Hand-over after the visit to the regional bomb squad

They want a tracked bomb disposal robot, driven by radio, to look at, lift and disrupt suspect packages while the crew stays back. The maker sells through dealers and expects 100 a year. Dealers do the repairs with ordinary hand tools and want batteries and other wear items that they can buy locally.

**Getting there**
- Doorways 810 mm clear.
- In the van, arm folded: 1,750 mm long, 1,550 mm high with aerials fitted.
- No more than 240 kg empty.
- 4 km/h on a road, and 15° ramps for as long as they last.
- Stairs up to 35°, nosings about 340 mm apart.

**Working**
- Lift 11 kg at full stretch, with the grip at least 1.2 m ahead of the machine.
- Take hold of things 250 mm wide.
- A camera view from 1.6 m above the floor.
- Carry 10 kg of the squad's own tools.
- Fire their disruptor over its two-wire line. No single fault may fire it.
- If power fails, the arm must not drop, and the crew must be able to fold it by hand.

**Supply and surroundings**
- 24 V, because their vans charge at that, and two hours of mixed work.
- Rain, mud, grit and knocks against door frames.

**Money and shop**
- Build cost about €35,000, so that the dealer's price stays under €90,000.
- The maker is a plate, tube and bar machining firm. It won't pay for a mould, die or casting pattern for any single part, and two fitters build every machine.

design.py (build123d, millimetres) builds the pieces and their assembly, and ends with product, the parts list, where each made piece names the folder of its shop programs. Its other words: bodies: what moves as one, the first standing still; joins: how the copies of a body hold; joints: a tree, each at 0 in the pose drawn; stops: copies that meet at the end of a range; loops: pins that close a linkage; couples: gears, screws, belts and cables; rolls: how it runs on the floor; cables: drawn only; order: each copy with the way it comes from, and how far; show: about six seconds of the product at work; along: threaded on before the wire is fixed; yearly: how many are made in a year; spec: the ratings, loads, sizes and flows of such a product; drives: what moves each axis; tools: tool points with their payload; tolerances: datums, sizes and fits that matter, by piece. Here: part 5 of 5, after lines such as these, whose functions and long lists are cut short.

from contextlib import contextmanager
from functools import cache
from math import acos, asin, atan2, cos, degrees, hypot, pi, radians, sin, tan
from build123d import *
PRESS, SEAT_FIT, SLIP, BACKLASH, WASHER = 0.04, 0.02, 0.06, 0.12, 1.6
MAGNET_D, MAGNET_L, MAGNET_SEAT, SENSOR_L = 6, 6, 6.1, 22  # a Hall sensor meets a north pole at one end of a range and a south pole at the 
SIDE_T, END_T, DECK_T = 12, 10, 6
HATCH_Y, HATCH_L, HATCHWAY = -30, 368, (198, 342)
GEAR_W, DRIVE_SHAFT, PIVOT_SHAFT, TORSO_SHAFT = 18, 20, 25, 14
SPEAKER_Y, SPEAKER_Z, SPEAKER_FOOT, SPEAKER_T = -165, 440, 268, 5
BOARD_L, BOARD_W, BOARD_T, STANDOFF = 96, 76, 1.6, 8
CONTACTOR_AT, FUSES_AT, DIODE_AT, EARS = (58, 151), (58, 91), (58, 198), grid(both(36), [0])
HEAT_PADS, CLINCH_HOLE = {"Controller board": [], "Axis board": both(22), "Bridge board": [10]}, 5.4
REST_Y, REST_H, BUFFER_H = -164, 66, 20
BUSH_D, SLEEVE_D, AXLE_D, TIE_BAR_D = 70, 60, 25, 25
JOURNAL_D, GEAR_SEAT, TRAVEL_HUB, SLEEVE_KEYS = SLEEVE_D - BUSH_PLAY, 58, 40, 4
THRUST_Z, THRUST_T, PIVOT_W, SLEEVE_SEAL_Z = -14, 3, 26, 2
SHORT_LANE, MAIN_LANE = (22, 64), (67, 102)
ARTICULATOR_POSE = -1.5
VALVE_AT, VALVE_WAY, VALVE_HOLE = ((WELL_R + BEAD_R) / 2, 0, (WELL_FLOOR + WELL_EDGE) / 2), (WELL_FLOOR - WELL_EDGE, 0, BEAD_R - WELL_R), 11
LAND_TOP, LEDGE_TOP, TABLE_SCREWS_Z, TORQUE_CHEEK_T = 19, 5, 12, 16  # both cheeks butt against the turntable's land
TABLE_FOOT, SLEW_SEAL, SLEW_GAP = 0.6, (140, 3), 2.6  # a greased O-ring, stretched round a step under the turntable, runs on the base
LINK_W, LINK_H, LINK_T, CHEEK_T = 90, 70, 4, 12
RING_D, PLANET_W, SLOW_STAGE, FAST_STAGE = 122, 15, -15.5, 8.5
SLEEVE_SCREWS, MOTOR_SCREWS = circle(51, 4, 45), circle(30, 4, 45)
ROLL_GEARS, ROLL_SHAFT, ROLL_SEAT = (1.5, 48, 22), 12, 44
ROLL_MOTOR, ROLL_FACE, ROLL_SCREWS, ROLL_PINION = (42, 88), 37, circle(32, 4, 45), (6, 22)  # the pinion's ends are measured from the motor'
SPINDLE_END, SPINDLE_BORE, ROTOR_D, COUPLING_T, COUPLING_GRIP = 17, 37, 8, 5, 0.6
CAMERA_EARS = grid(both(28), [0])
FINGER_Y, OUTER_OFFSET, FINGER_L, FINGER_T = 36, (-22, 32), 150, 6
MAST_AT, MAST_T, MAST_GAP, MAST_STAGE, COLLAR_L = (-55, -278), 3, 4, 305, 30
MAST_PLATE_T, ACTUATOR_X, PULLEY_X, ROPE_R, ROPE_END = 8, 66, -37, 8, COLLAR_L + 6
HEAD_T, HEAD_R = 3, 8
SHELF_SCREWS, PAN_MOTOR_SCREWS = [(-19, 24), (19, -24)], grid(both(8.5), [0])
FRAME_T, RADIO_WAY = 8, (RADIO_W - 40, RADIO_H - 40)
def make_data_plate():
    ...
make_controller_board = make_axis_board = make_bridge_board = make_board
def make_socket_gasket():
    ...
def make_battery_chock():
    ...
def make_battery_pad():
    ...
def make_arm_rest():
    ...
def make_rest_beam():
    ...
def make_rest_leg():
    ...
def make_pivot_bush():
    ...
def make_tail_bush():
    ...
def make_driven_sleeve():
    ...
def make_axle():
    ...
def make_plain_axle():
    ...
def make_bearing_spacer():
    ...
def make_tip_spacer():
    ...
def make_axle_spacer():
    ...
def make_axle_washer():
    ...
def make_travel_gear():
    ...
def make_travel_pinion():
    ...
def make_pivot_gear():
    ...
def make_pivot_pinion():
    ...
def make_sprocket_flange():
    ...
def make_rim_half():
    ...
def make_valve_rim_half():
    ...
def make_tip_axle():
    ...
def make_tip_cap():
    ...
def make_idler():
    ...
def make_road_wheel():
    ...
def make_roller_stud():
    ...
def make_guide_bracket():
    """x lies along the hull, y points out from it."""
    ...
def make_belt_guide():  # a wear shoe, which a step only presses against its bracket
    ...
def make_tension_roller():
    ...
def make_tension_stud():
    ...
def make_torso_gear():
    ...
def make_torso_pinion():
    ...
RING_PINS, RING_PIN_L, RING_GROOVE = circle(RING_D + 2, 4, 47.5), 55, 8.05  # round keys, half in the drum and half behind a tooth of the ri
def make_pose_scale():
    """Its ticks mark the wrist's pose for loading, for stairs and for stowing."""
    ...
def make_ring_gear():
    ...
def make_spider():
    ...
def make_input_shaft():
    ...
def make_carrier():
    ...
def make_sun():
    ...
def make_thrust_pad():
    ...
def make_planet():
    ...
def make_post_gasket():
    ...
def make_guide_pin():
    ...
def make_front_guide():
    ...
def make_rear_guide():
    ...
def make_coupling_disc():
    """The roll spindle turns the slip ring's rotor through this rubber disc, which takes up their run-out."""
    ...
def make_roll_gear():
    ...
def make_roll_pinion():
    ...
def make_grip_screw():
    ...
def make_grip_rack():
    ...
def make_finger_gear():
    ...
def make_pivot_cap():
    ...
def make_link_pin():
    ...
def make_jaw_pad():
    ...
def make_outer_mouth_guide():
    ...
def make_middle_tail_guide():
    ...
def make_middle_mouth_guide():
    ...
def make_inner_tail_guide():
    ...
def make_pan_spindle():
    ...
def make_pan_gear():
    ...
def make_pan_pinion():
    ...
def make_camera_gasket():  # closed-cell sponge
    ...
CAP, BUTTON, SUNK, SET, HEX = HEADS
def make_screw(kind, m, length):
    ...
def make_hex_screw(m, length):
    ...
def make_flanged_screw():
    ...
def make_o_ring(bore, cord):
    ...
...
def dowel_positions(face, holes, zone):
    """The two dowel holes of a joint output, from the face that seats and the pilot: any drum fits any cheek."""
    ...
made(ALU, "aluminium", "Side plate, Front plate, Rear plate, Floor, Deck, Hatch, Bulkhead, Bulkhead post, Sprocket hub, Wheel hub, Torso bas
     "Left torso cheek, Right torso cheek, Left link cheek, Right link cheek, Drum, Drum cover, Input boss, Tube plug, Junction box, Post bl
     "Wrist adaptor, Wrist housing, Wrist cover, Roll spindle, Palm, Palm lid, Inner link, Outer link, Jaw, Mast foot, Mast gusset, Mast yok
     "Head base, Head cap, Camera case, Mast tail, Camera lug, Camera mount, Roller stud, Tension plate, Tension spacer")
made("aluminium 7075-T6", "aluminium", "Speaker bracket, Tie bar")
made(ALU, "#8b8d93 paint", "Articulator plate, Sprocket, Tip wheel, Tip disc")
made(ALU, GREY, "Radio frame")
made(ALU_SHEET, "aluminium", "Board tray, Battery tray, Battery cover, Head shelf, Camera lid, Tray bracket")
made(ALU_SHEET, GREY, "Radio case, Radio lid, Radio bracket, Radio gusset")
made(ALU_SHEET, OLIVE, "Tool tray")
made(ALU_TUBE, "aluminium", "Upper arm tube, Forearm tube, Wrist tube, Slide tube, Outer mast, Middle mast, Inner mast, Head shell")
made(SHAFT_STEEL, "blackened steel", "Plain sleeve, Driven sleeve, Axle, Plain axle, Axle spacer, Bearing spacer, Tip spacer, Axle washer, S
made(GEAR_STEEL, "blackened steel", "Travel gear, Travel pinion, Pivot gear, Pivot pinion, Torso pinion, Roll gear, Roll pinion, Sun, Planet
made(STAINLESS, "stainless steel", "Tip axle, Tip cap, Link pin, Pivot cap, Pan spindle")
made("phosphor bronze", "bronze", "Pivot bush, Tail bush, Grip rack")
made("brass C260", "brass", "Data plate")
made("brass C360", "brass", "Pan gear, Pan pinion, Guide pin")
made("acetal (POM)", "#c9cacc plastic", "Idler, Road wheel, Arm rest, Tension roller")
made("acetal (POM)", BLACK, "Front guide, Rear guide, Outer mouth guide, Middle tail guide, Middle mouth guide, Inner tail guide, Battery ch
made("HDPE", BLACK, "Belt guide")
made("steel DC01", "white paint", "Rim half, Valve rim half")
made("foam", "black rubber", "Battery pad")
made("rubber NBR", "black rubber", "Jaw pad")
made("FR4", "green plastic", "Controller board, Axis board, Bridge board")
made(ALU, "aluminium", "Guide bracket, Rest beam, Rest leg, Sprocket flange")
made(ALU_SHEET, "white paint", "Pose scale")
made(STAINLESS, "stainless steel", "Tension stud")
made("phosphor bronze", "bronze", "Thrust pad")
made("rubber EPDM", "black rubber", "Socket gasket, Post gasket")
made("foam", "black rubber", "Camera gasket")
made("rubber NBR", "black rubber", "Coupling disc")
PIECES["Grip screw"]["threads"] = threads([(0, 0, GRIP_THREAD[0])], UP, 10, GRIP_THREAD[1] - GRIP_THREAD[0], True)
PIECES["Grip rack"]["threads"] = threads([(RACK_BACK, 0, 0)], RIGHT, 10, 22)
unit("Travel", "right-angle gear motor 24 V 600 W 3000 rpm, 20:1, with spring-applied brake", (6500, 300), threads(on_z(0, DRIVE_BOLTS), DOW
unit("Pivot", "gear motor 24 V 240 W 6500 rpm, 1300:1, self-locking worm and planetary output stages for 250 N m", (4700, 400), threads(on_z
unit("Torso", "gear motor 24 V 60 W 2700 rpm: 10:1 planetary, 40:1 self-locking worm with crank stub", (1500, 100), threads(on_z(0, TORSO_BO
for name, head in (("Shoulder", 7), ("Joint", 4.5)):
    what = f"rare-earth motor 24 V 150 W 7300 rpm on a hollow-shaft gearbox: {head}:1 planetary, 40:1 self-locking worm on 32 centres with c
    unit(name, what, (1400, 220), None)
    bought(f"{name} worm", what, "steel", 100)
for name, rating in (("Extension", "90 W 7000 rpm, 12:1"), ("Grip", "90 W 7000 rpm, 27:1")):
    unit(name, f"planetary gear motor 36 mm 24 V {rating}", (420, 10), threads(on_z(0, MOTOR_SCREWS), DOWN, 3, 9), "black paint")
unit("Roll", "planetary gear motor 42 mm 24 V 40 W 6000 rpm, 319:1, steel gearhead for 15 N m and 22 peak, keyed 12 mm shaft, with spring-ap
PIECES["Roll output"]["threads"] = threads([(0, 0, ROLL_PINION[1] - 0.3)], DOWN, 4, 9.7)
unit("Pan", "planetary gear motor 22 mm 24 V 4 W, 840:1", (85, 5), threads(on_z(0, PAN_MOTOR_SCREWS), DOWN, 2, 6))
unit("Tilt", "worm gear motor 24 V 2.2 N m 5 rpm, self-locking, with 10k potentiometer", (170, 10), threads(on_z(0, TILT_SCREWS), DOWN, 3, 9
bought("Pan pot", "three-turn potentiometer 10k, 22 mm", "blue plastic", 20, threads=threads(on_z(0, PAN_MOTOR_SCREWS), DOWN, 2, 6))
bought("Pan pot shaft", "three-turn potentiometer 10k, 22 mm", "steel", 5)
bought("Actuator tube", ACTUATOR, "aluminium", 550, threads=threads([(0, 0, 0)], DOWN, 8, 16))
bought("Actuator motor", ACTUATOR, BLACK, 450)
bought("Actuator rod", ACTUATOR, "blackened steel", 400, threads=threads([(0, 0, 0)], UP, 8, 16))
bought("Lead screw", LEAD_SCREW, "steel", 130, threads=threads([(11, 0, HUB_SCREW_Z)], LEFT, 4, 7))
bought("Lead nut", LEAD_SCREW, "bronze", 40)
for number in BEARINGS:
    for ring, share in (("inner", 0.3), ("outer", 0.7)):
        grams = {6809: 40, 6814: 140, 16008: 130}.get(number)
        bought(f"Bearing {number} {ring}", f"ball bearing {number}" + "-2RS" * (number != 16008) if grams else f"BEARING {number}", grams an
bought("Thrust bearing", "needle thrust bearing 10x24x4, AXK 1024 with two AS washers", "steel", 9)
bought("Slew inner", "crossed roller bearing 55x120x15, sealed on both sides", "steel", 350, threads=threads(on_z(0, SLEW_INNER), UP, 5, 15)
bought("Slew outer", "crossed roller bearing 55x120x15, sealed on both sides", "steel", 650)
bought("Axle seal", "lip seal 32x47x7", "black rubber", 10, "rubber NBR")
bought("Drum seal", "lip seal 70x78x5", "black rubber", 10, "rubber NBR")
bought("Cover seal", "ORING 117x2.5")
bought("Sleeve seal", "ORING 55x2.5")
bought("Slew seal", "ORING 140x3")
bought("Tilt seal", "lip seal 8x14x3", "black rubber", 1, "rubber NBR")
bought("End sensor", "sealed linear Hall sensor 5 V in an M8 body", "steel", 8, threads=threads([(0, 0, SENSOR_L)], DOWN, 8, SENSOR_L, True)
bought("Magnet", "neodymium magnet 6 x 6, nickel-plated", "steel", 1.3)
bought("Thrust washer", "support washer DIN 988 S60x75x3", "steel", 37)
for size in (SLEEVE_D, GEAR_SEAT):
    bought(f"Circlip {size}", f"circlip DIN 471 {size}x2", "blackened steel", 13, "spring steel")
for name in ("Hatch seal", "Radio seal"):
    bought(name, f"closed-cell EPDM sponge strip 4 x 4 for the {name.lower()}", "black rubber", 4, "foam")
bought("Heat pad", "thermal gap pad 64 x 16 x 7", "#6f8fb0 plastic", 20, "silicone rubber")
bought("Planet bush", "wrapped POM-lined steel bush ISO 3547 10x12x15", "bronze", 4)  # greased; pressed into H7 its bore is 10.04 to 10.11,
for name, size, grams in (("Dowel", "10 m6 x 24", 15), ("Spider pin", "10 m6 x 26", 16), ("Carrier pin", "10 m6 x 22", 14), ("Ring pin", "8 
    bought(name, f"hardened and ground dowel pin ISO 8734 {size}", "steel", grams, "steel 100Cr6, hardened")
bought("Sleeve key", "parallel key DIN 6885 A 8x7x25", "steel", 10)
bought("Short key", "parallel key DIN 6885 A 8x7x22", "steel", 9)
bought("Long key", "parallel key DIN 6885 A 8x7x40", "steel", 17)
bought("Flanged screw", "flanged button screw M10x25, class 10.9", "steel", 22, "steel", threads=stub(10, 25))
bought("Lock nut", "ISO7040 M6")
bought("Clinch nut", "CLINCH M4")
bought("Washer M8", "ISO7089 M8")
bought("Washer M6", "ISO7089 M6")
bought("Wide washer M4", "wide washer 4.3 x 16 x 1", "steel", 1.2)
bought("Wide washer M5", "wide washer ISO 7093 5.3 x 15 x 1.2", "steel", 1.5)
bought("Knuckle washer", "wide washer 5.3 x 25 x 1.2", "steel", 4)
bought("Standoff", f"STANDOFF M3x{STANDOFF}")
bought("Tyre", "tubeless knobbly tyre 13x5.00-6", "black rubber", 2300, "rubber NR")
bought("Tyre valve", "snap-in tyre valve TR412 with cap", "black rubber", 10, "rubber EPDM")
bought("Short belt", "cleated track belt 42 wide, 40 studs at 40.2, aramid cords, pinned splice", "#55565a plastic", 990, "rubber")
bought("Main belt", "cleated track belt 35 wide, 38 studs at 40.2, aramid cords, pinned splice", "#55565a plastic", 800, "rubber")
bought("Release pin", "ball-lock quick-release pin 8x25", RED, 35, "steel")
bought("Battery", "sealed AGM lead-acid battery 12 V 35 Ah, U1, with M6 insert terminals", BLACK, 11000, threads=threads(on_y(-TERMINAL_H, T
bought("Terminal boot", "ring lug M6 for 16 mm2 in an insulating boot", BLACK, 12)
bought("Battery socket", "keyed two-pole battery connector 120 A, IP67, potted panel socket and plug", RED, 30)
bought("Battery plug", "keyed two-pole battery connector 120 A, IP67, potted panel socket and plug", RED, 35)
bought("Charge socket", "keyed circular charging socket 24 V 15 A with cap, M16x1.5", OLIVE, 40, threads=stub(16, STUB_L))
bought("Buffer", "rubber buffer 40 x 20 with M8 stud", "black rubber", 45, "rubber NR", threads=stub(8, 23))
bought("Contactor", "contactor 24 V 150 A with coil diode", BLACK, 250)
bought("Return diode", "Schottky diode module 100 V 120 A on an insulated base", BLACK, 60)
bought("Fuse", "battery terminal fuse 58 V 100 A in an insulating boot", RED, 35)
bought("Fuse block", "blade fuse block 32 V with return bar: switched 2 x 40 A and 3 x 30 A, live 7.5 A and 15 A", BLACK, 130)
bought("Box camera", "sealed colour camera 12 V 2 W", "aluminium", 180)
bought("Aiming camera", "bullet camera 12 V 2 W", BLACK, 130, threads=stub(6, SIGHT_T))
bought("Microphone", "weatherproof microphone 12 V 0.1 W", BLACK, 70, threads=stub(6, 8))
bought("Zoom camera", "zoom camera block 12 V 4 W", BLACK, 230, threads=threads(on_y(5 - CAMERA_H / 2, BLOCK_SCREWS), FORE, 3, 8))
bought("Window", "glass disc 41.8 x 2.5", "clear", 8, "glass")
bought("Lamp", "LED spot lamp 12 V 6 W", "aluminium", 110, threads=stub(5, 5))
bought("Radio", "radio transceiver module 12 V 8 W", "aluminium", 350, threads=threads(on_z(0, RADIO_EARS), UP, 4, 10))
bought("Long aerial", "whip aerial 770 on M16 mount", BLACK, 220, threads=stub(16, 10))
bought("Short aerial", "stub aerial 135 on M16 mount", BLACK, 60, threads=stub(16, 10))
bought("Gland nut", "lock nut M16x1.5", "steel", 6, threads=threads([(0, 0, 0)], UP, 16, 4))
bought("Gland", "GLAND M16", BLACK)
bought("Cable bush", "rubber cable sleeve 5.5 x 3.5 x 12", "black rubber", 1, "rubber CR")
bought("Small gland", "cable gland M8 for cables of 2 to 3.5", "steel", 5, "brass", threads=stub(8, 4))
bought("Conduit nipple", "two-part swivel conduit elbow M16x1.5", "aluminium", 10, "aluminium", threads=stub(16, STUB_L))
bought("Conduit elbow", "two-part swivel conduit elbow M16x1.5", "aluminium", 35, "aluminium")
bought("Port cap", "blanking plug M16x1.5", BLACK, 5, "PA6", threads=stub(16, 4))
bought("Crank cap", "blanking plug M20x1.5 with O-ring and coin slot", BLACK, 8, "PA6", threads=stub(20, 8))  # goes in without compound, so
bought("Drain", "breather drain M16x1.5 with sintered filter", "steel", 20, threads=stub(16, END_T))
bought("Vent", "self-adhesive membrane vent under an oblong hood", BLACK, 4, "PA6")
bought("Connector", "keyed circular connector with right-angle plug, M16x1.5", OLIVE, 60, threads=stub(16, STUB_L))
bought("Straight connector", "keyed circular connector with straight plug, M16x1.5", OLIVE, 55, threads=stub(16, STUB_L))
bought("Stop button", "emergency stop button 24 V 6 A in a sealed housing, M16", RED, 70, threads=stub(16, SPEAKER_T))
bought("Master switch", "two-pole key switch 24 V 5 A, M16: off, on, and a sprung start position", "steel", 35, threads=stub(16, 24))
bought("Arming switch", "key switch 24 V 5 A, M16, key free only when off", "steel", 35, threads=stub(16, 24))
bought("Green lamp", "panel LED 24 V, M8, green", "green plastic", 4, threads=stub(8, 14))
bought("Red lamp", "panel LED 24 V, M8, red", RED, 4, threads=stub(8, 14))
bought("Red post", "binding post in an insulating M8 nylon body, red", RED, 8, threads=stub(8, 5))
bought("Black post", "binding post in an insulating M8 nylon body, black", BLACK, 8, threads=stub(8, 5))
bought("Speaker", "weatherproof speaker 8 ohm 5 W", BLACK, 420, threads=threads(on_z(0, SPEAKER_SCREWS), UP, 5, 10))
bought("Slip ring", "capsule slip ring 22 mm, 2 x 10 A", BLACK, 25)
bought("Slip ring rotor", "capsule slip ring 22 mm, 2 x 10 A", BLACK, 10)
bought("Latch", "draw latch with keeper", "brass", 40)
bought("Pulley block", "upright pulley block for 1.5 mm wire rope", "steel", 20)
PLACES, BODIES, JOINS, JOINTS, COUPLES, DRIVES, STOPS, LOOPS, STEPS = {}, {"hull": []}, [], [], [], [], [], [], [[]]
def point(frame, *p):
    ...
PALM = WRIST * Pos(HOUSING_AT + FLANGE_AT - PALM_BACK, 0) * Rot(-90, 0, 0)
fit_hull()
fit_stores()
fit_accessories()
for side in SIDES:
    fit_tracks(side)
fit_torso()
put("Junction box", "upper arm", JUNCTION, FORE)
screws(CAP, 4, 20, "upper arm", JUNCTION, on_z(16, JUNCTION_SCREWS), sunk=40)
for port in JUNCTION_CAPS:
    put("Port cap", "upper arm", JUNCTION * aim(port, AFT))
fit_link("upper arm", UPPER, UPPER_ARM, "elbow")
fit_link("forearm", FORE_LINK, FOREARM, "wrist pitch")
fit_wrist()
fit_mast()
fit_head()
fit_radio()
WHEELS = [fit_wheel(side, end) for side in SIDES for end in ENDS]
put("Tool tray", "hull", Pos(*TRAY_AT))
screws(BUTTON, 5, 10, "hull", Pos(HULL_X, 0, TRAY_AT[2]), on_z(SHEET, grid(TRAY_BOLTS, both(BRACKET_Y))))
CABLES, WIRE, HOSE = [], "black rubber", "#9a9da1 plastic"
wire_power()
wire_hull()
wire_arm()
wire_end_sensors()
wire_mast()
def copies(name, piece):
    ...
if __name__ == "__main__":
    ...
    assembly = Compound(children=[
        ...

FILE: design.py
        *copies("Driven sleeve", make_driven_sleeve()),  # Driven sleeve
        *copies("Axle", make_axle()),  # Axle
        *copies("Plain axle", make_plain_axle()),  # Plain axle
        *copies("Axle spacer", make_axle_spacer()),  # Axle spacer
        *copies("Bearing spacer", make_bearing_spacer()),  # Bearing spacer
        *copies("Tip spacer", make_tip_spacer()),  # Tip spacer
        *copies("Axle washer", make_axle_washer()),  # Axle washer
        *copies("Spider", make_spider()),  # Spider
        *copies("Carrier", make_carrier()),  # Carrier
        *copies("Ring gear", make_ring_gear()),  # Ring gear
        *copies("Input shaft", make_input_shaft()),  # Input shaft
        *copies("Torso gear", make_torso_gear()),  # Torso gear
        *copies("Finger gear", make_finger_gear()),  # Finger gear
        *copies("Grip screw", make_grip_screw()),  # Grip screw
        *copies("Travel gear", make_travel_gear()),  # Travel gear
        *copies("Travel pinion", make_travel_pinion()),  # Travel pinion
        *copies("Pivot gear", make_pivot_gear()),  # Pivot gear
        *copies("Pivot pinion", make_pivot_pinion()),  # Pivot pinion
        *copies("Torso pinion", make_torso_pinion()),  # Torso pinion
        *copies("Roll gear", make_roll_gear()),  # Roll gear
        *copies("Roll pinion", make_roll_pinion()),  # Roll pinion
        *copies("Sun", make_sun()),  # Sun
        *copies("Planet", make_planet()),  # Planet
        *copies("Tip axle", make_tip_axle()),  # Tip axle
        *copies("Tip cap", make_tip_cap()),  # Tip cap
        *copies("Roller stud", make_roller_stud()),  # Roller stud
        *copies("Pivot cap", make_pivot_cap()),  # Pivot cap
        *copies("Pan spindle", make_pan_spindle()),  # Pan spindle
        *copies("Pivot bush", make_pivot_bush()),  # Pivot bush
        *copies("Tail bush", make_tail_bush()),  # Tail bush
        *copies("Grip rack", make_grip_rack()),  # Grip rack
        *copies("Data plate", make_data_plate()),  # Data plate
        *copies("Pan gear", make_pan_gear()),  # Pan gear
        *copies("Pan pinion", make_pan_pinion()),  # Pan pinion
        *copies("Guide pin", make_guide_pin()),  # Guide pin
        *copies("Idler", make_idler()),  # Idler
        *copies("Road wheel", make_road_wheel()),  # Road wheel
        *copies("Front guide", make_front_guide()),  # Front guide
        *copies("Rear guide", make_rear_guide()),  # Rear guide
        *copies("Outer mouth guide", make_outer_mouth_guide()),  # Outer mouth guide
        *copies("Middle tail guide", make_middle_tail_guide()),  # Middle tail guide
        *copies("Middle mouth guide", make_middle_mouth_guide()),  # Middle mouth guide
        *copies("Inner tail guide", make_inner_tail_guide()),  # Inner tail guide
        *copies("Battery chock", make_battery_chock()),  # Battery chock
        *copies("Belt guide", make_belt_guide()),  # Belt guide
        *copies("Rim half", make_rim_half()),  # Rim half
        *copies("Valve rim half", make_valve_rim_half()),  # Valve rim half
        *copies("Battery pad", make_battery_pad()),  # Battery pad
        *copies("Jaw pad", make_jaw_pad()),  # Jaw pad
        *copies("Arm rest", make_arm_rest()),  # Arm rest
        *copies("Rest beam", make_rest_beam()),  # Rest beam
        *copies("Rest leg", make_rest_leg()),  # Rest leg
        *copies("Guide bracket", make_guide_bracket()),  # Guide bracket
        *copies("Tension roller", make_tension_roller()),  # Tension roller
        *copies("Tension stud", make_tension_stud()),  # Tension stud
        *copies("Sprocket flange", make_sprocket_flange()),  # Sprocket flange
        *copies("Pose scale", make_pose_scale()),  # Pose scale
        *copies("Thrust pad", make_thrust_pad()),  # Thrust pad
        *copies("Socket gasket", make_socket_gasket()),  # Socket gasket
        *copies("Post gasket", make_post_gasket()),  # Post gasket
        *copies("Camera gasket", make_camera_gasket()),  # Camera gasket
        *copies("Controller board", make_controller_board()),  # Controller board
        *copies("Axis board", make_axis_board()),  # Axis board
        *copies("Bridge board", make_bridge_board()),  # Bridge board
        *copies("Travel motor", make_angle_gearmotor(42, 46, 88, 136, DRIVE_SHAFT)),  # Travel motor
        *copies("Travel output", make_keyed_shaft(DRIVE_SHAFT, -45.9, 9, 27)),  # Travel output
        *copies("Pivot motor", make_angle_gearmotor(50, 37, 68, 130, PIVOT_SHAFT)),  # Pivot motor
        *copies("Pivot output", make_keyed_shaft(PIVOT_SHAFT, -45.9, 11, 39, 2)),  # Pivot output
        *copies("Torso motor", make_torso_gearmotor()),  # Torso motor
        *copies("Torso output", make_keyed_shaft(TORSO_SHAFT, -36.9, 15, 35)),  # Torso output
        *copies("Shoulder motor", make_joint_gearmotor()),  # Shoulder motor
        *copies("Shoulder output", make_joint_output()),  # Shoulder output
        *copies("Shoulder worm", make_joint_worm()),  # Shoulder worm
        *copies("Joint motor", make_joint_gearmotor()),  # Joint motor
        *copies("Joint output", make_joint_output()),  # Joint output
        *copies("Joint worm", make_joint_worm()),  # Joint worm
        *copies("Extension motor", make_round_unit(36, 80, 8, 3, MOTOR_SCREWS)),  # Extension motor
        *copies("Extension output", make_d_shaft(8, 12)),  # Extension output
        *copies("Roll motor", make_round_unit(*ROLL_MOTOR, ROLL_SHAFT + 5, 4, ROLL_SCREWS)),  # Roll motor
        *copies("Roll output", make_roll_output()),  # Roll output
        *copies("Grip motor", make_round_unit(36, 80, 8, 3, MOTOR_SCREWS)),  # Grip motor
        *copies("Grip output", make_d_shaft(8, 12)),  # Grip output
        *copies("Pan motor", make_round_unit(22, 44, 6, 2, PAN_MOTOR_SCREWS)),  # Pan motor
        *copies("Pan output", make_d_shaft(6, 11.5)),  # Pan output
        *copies("Tilt motor", make_tilt_gearmotor()),  # Tilt motor
        *copies("Tilt output", make_d_shaft(8, 20, 4)),  # Tilt output
        *copies("Pan pot", make_round_unit(22, 18, 6, 2, PAN_MOTOR_SCREWS)),  # Pan pot
        *copies("Pan pot shaft", make_d_shaft(6, 11.5)),  # Pan pot shaft
        *copies("Actuator tube", make_actuator_tube()),  # Actuator tube
        *copies("Actuator motor", make_actuator_motor()),  # Actuator motor

        *copies("Actuator rod", make_actuator_rod()),  # Actuator rod
        *copies("Lead screw", make_lead_screw()),  # Lead screw
        *copies("Lead nut", make_lead_nut()),  # Lead nut
        *copies("Bearing 6001 inner", make_race(6001, False)),  # Bearing 6001 inner
        *copies("Bearing 6001 outer", make_race(6001, True)),  # Bearing 6001 outer
        *copies("Bearing 6004 inner", make_race(6004, False)),  # Bearing 6004 inner
        *copies("Bearing 6004 outer", make_race(6004, True)),  # Bearing 6004 outer
        *copies("Bearing 6005 inner", make_race(6005, False)),  # Bearing 6005 inner
        *copies("Bearing 6005 outer", make_race(6005, True)),  # Bearing 6005 outer
        *copies("Bearing 6802 inner", make_race(6802, False)),  # Bearing 6802 inner
        *copies("Bearing 6802 outer", make_race(6802, True)),  # Bearing 6802 outer
        *copies("Bearing 6809 inner", make_race(6809, False)),  # Bearing 6809 inner
        *copies("Bearing 6809 outer", make_race(6809, True)),  # Bearing 6809 outer
        *copies("Bearing 6814 inner", make_race(6814, False)),  # Bearing 6814 inner
        *copies("Bearing 6814 outer", make_race(6814, True)),  # Bearing 6814 outer
        *copies("Bearing 16008 inner", make_race(16008, False)),  # Bearing 16008 inner
        *copies("Bearing 16008 outer", make_race(16008, True)),  # Bearing 16008 outer
        *copies("Thrust bearing", make_ring(10.1, 24, 4)),  # Thrust bearing
        *copies("Slew inner", make_slew_ring(False)),  # Slew inner
        *copies("Slew outer", make_slew_ring(True)),  # Slew outer
        *copies("Axle seal", make_ring(32, 47, 7)),  # Axle seal
        *copies("Drum seal", make_ring(70, 78, 5)),  # Drum seal
        *copies("Cover seal", make_o_ring(117, 2.5)),  # Cover seal
        *copies("Sleeve seal", make_o_ring(55, 2.5)),  # Sleeve seal
        *copies("Slew seal", make_o_ring(*SLEW_SEAL)),  # Slew seal
        *copies("Tilt seal", make_ring(8, 14, HEAD_T)),  # Tilt seal
        *copies("End sensor", make_fitting(0, [(8, SENSOR_L)])),  # End sensor
        *copies("Magnet", make_fitting(0, [(MAGNET_D, MAGNET_L)], edge=0.3)),  # Magnet
        *copies("Thrust washer", make_ring(SLEEVE_D, 75, THRUST_T)),  # Thrust washer
        *copies("Circlip 60", make_circlip(SLEEVE_D)),  # Circlip 60
        *copies("Circlip 58", make_circlip(GEAR_SEAT)),  # Circlip 58
        *copies("Hatch seal", make_sponge_ring(HATCHWAY)),  # Hatch seal
        *copies("Radio seal", make_sponge_ring(RADIO_WAY)),  # Radio seal
        *copies("Heat pad", make_heat_pad()),  # Heat pad
        *copies("Planet bush", make_ring(10.05, 12, PLANET_W)),  # Planet bush
        *copies("Dowel", make_fitting(0, [(10.01, 24)])),  # Dowel
        *copies("Spider pin", make_fitting(0, [(10.01, 26)])),  # Spider pin
        *copies("Carrier pin", make_fitting(0, [(10.01, 22)])),  # Carrier pin
        *copies("Ring pin", make_fitting(0, [(8.01, RING_PIN_L)])),  # Ring pin
        *copies("Stop pin", make_fitting(0, [(8.01, 20)])),  # Stop pin
        *copies("Link pin", make_link_pin()),  # Link pin
        *copies("Sleeve key", make_key(25)),  # Sleeve key
        *copies("Short key", make_key(22)),  # Short key
        *copies("Long key", make_key(40)),  # Long key
        *copies("Flanged screw", make_flanged_screw()),  # Flanged screw
        *copies("Lock nut", make_lock_nut()),  # Lock nut
        *copies("Clinch nut", make_fitting(-0.9, [(CLINCH_HOLE, 0), (7.9, 2)], 4, 0)),  # Clinch nut
        *copies("Washer M8", make_ring(8.4, 16, WASHER)),  # Washer M8
        *copies("Washer M6", make_ring(6.4, 12, WASHER)),  # Washer M6
        *copies("Wide washer M4", make_ring(4.3, 16, 1)),  # Wide washer M4
        *copies("Wide washer M5", make_ring(5.3, 15, 1.2)),  # Wide washer M5
        *copies("Knuckle washer", make_ring(5.3, 25, 1.2)),  # Knuckle washer
        *copies("Standoff", make_ring(3, 4.2, STANDOFF)),  # Standoff
        *copies("Tyre", make_tyre()),  # Tyre
        *copies("Tyre valve", make_fitting(-4, [(18, 0), (VALVE_HOLE, 2.4), (13.5, 8), (9, 16), (10, 26)], 3)),  # Tyre valve
        *copies("Short belt", make_belt(SHORT_BELT, SHORT_LANE, -ARTICULATOR_POSE)),  # Short belt
        *copies("Main belt", make_belt(MAIN_BELT, MAIN_LANE, 0)),  # Main belt
        *copies("Release pin", make_release_pin()),  # Release pin
        *copies("Battery", make_battery()),  # Battery
        *copies("Terminal boot", make_terminal_boot(22)),  # Terminal boot
        *copies("Battery socket", make_battery_socket()),  # Battery socket
        *copies("Battery plug", make_battery_plug()),  # Battery plug
        *copies("Charge socket", make_fitting(-STUB_L, [(16, 0), (28, 4), (24, 10), (29, 24)])),  # Charge socket
        *copies("Buffer", make_fitting(-23, [(8, 0), (40, BUFFER_H)])),  # Buffer
        *copies("Contactor", make_eared_box(58, 48, 34, EARS)),  # Contactor
        *copies("Return diode", make_eared_box(58, 20, 18, EARS)),  # Return diode
        *copies("Fuse", make_terminal_boot(44)),  # Fuse
        *copies("Fuse block", make_eared_box(58, 50, 30, EARS)),  # Fuse block
        *copies("Box camera", make_eared_box(44, 52, 40, CAMERA_EARS, 32)),  # Box camera
        *copies("Aiming camera", make_aiming_camera()),  # Aiming camera
        *copies("Microphone", make_fitting(-MAST_PLATE_T, [(6, 0), (38, 36), (42, 45)])),  # Microphone
        *copies("Zoom camera", make_zoom_camera()),  # Zoom camera
        *copies("Window", make_ring(0, 41.8, 2.5)),  # Window
        *copies("Lamp", make_lamp()),  # Lamp
        *copies("Radio", make_radio()),  # Radio
        *copies("Long aerial", make_fitting(-10, [(16, 0), (24, 30), (17, 770)])),  # Long aerial
        *copies("Short aerial", make_fitting(-10, [(16, 0), (24, 20), (14, 135)])),  # Short aerial
        *copies("Gland nut", make_nut(16, 20, 4)),  # Gland nut
        *copies("Gland", make_fitting(-8, [(16, 0), (21, 20), (16, 25)], 9)),  # Gland
        *copies("Cable bush", make_ring(3.5, 5.5, 12)),  # Cable bush
        *copies("Small gland", make_fitting(-4, [(8, 0), (11, 10), (8, 13)], 3.6)),  # Small gland
        *copies("Conduit nipple", make_conduit_nipple()),  # Conduit nipple
        *copies("Conduit elbow", make_conduit_elbow()),  # Conduit elbow
        *copies("Port cap", make_fitting(-4, [(16, 0), (22, 12)])),  # Port cap
        *copies("Crank cap", make_fitting(-8, [(20, 0), (26, 8)])),  # Crank cap
        *copies("Drain", make_fitting(-END_T, [(16, 0), (20, 6)])),  # Drain
        *copies("Vent", make_vent()),  # Vent
        *copies("Connector", make_connector()),  # Connector
        *copies("Straight connector", make_fitting(-STUB_L, [(16, 0), (28, 4), (24, 10), (29, 26), (22, PLUG_H)])),  # Straight connector
        *copies("Stop button", make_fitting(-SPEAKER_T, [(16, 0), (36, 32), (20, 40), (40, 52)])),  # Stop button
        *copies("Master switch", make_fitting(-24, [(16, 0), (22, 4), (14, 10)])),  # Master switch
        *copies("Arming switch", make_fitting(-24, [(16, 0), (22, 4), (14, 10)])),  # Arming switch
        *copies("Green lamp", make_fitting(-14, [(8, 0), (11, 5)])),  # Green lamp
        *copies("Red lamp", make_fitting(-14, [(8, 0), (11, 5)])),  # Red lamp
        *copies("Red post", make_fitting(-8, [(3, -5), (8, 0), (13, 6), (8, 9), (12, 24)])),  # Red post
        *copies("Black post", make_fitting(-8, [(3, -5), (8, 0), (13, 6), (8, 9), (12, 24)])),  # Black post
        *copies("Speaker", make_speaker()),  # Speaker
        *copies("Slip ring", make_fitting(-14, [(21.9, 16.5)], 8.1)),  # Slip ring
        *copies("Slip ring rotor", make_fitting(0, [(ROTOR_D, SPINDLE_END + COUPLING_T)])),  # Slip ring rotor
        *copies("Coupling disc", make_coupling_disc()),  # Coupling disc
        *copies("Latch", make_latch()),  # Latch
        *copies("Pulley block", make_pulley_block()),  # Pulley block
        *copies("Grommet 14x2", make_grommet(14, 2)),  # Grommet 14x2
        *copies("Grommet 10x6", make_grommet(10, 6)),  # Grommet 10x6
        *copies("Grommet 10x9", make_grommet(10, 9)),  # Grommet 10x9
        *copies("Sealing grommet 16x6", make_sealing_grommet(DECK_T)),  # Sealing grommet 16x6
        *copies("Sealing grommet 16x3", make_sealing_grommet(MAST_T)),  # Sealing grommet 16x3
        *copies("Grommet 10x2", make_grommet(10, 2)),  # Grommet 10x2
        *copies("Button screw M3x6", make_screw(BUTTON, 3, 6)),  # Button screw M3x6
        *copies("Button screw M3x8", make_screw(BUTTON, 3, 8)),  # Button screw M3x8
        *copies("Button screw M3x10", make_screw(BUTTON, 3, 10)),  # Button screw M3x10
        *copies("Button screw M4x6", make_screw(BUTTON, 4, 6)),  # Button screw M4x6
        *copies("Button screw M4x8", make_screw(BUTTON, 4, 8)),  # Button screw M4x8
        *copies("Button screw M4x10", make_screw(BUTTON, 4, 10)),  # Button screw M4x10
        *copies("Button screw M5x10", make_screw(BUTTON, 5, 10)),  # Button screw M5x10
        *copies("Button screw M5x16", make_screw(BUTTON, 5, 16)),  # Button screw M5x16
        *copies("Button screw M6x10", make_screw(BUTTON, 6, 10)),  # Button screw M6x10
        *copies("Button screw M6x20", make_screw(BUTTON, 6, 20)),  # Button screw M6x20
        *copies("Button screw M6x25", make_screw(BUTTON, 6, 25)),  # Button screw M6x25
        *copies("Button screw M8x20", make_screw(BUTTON, 8, 20)),  # Button screw M8x20
        *copies("Button screw M8x25", make_screw(BUTTON, 8, 25)),  # Button screw M8x25
        *copies("Button screw M8x30", make_screw(BUTTON, 8, 30)),  # Button screw M8x30
        *copies("Cap screw M2x6", make_screw(CAP, 2, 6)),  # Cap screw M2x6
        *copies("Cap screw M3x8", make_screw(CAP, 3, 8)),  # Cap screw M3x8
        *copies("Cap screw M4x8", make_screw(CAP, 4, 8)),  # Cap screw M4x8
        *copies("Cap screw M4x10", make_screw(CAP, 4, 10)),  # Cap screw M4x10
        *copies("Cap screw M4x16", make_screw(CAP, 4, 16)),  # Cap screw M4x16
        *copies("Cap screw M4x20", make_screw(CAP, 4, 20)),  # Cap screw M4x20
        *copies("Cap screw M4x30", make_screw(CAP, 4, 30)),  # Cap screw M4x30
        *copies("Cap screw M5x10", make_screw(CAP, 5, 10)),  # Cap screw M5x10
        *copies("Cap screw M5x16", make_screw(CAP, 5, 16)),  # Cap screw M5x16
        *copies("Cap screw M5x20", make_screw(CAP, 5, 20)),  # Cap screw M5x20
        *copies("Cap screw M5x55", make_screw(CAP, 5, 55)),  # Cap screw M5x55
        *copies("Cap screw M5x75", make_screw(CAP, 5, 75)),  # Cap screw M5x75
        *copies("Cap screw M6x14", make_screw(CAP, 6, 14)),  # Cap screw M6x14
        *copies("Cap screw M6x16", make_screw(CAP, 6, 16)),  # Cap screw M6x16
        *copies("Cap screw M6x20", make_screw(CAP, 6, 20)),  # Cap screw M6x20
        *copies("Cap screw M6x30", make_screw(CAP, 6, 30)),  # Cap screw M6x30
        *copies("Cap screw M6x50", make_screw(CAP, 6, 50)),  # Cap screw M6x50
        *copies("Cap screw M8x16", make_screw(CAP, 8, 16)),  # Cap screw M8x16
        *copies("Cap screw M8x20", make_screw(CAP, 8, 20)),  # Cap screw M8x20
        *copies("Cap screw M8x75", make_screw(CAP, 8, 75)),  # Cap screw M8x75
        *copies("Hex screw M5x10", make_hex_screw(5, 10)),  # Hex screw M5x10
        *copies("Hex screw M5x16", make_hex_screw(5, 16)),  # Hex screw M5x16
        *copies("Set screw M4x5", make_screw(SET, 4, 5)),  # Set screw M4x5
        *copies("Set screw M4x8", make_screw(SET, 4, 8)),  # Set screw M4x8
        *copies("Set screw M8x12", make_screw(SET, 8, 12)),  # Set screw M8x12
        *copies("Sunk screw M3x10", make_screw(SUNK, 3, 10)),  # Sunk screw M3x10
        *copies("Sunk screw M3x16", make_screw(SUNK, 3, 16)),  # Sunk screw M3x16
        *copies("Sunk screw M3x30", make_screw(SUNK, 3, 30)),  # Sunk screw M3x30
        *copies("Sunk screw M3x35", make_screw(SUNK, 3, 35)),  # Sunk screw M3x35
        *copies("Sunk screw M4x12", make_screw(SUNK, 4, 12)),  # Sunk screw M4x12
        *copies("Sunk screw M4x16", make_screw(SUNK, 4, 16)),  # Sunk screw M4x16
        *copies("Sunk screw M4x25", make_screw(SUNK, 4, 25)),  # Sunk screw M4x25
        *copies("Sunk screw M5x12", make_screw(SUNK, 5, 12)),  # Sunk screw M5x12
        *copies("Sunk screw M5x16", make_screw(SUNK, 5, 16)),  # Sunk screw M5x16
        *copies("Sunk screw M5x20", make_screw(SUNK, 5, 20)),  # Sunk screw M5x20
        *copies("Sunk screw M5x25", make_screw(SUNK, 5, 25)),  # Sunk screw M5x25
        *copies("Sunk screw M6x16", make_screw(SUNK, 6, 16)),  # Sunk screw M6x16
        *copies("Sunk screw M6x20", make_screw(SUNK, 6, 20)),  # Sunk screw M6x20
        *copies("Sunk screw M6x35", make_screw(SUNK, 6, 35)),  # Sunk screw M6x35
        *copies("Sunk screw M6x55", make_screw(SUNK, 6, 55)),  # Sunk screw M6x55
        *copies("Sunk screw M8x20", make_screw(SUNK, 8, 20)),  # Sunk screw M8x20
        *copies("Sunk screw M8x25", make_screw(SUNK, 8, 25)),  # Sunk screw M8x25
        *copies("Sunk screw M8x30", make_screw(SUNK, 8, 30)),  # Sunk screw M8x30
        *copies("Sunk screw M8x65", make_screw(SUNK, 8, 65)),  # Sunk screw M8x65
        *copies("Sunk screw M8x80", make_screw(SUNK, 8, 80)),  # Sunk screw M8x80
    ])

product = {
    "name": "Bomb disposal robot with articulated tracks",
    "yearly": 100,
    "pieces": PIECES,
    "bodies": BODIES,
    "joins": JOINS,
    "joints": JOINTS,
    "stops": STOPS,
    "loops": LOOPS,
    "couples": COUPLES,
    "drives": DRIVES,
    "tools": [{"on": "Palm-1", "at": point(PALM, FINGER_L + 58, 0, 0), "payload_kg": 11}],
    "rolls": {"along": [0, 1, 0], "wheels": WHEELS},
    # 24 V, 100 A: two 12 V 35 Ah batteries in series, each with a terminal fuse and a plug; 16 mm2 to the contactor and the fuse block. Power leads are twisted ETFE pairs.
    # Switched ways: 40 A and 6 mm2 to each bridge (31 A, 58 A peak); 30 A and 4 mm2 to each axis board, whose channels (13 A, 16 A peak) share 30 A.
    # Live ways: 15 A and 1.5 mm2 from the charging socket; 7.5 A and 1 mm2 to the controller. Key switch, stop button and a self-holding relay lie in series with the coil, the brakes and the firing supply;
    # only the key's start position pulls that relay in again. A diode across the contactor, on 16 mm2, leads braking current into the batteries when it is open.
    # 12 V, 2 A for the radios (1.3 A); 12 V, 2 A for cameras, lamp and audio (1.5 A); 5 V, 2 A for logic, video and potentiometers: three converters on the controller.
    # Bridges: left and right travel motor, on 6 mm2; their brakes hang on the controller's brake output, the roll brake on its own output in the arm plug.
    # Axis board 1: pan, tilt, rear articulators, mast. Board 2: shoulder, elbow, roll, extension. Board 3: wrist pitch, torso, grip, front articulators. From 150 W 1.5 mm2, else 0.75.
    # End sensors (5 V, 10 mA) of shoulder, elbow, wrist pitch and both articulator pairs: the end plug of the board that drives each. An open lead reads 0 V and stops that axis.
    # Shoulder motor: up through the torso's axis. Other arm motors, roll brake, arm and aiming camera, binding posts: the conduit on the left, then the coiled cable and, for the grip motor, the slip ring.
    # Binding posts: shorted together and cut off on both poles until the arming key, the arming relay and a firing relay are all closed; 2 A through a resistor and a fuse of their own.
    # A second processor works the arming relay, and only while both firing relays are off. The red lamp shows that the arming key is on; the operator is told the state of the line.
    # Pan, tilt, their potentiometers, zoom camera and lamp: three leads inside the mast. Radios: first deck connector. Mast actuator, microphone, speaker, stop button: the second.
    "cables": CABLES,
    "order": STEPS[0],
    "tolerances": {
        "Spider": dowel_positions(-LINK_W / 2, 5, 0.02),
        "Left torso cheek": dowel_positions(TORQUE_CHEEK_T, -5, 0.03),
        "Left link cheek": dowel_positions(CHEEK_T, -5, 0.03),
        "together": [["Left link cheek", "Tube plug"], *[[tube, mate] for tube in ("Upper arm tube", "Forearm tube") for mate in ("Left link cheek", "Tube plug")]],
    },
    "show": [
        {"move": {"roll": 400, "front articulators": 35, "mast": 305, "pan": 40}, "seconds": 1.5},
        {"move": {"shoulder": -105, "elbow": 65, "wrist pitch": 46, "gripper": 28, "pan": 0, "tilt": -30, "front articulators": -6}, "seconds": 2},
        {"move": {"extension": 100, "wrist roll": 90}, "seconds": 0.8},
        {"move": {"gripper": 8}, "seconds": 0.6},
        {"move": {"shoulder": -70, "wrist pitch": 35, "torso": -50, "pan": -50, "tilt": 0, "rear articulators": 25, "roll": 0}, "seconds": 2},
    ],
    "spec": {"size": [734, None, 1400], "grams": 207000, "volts": 24, "run_hours": 2},
}
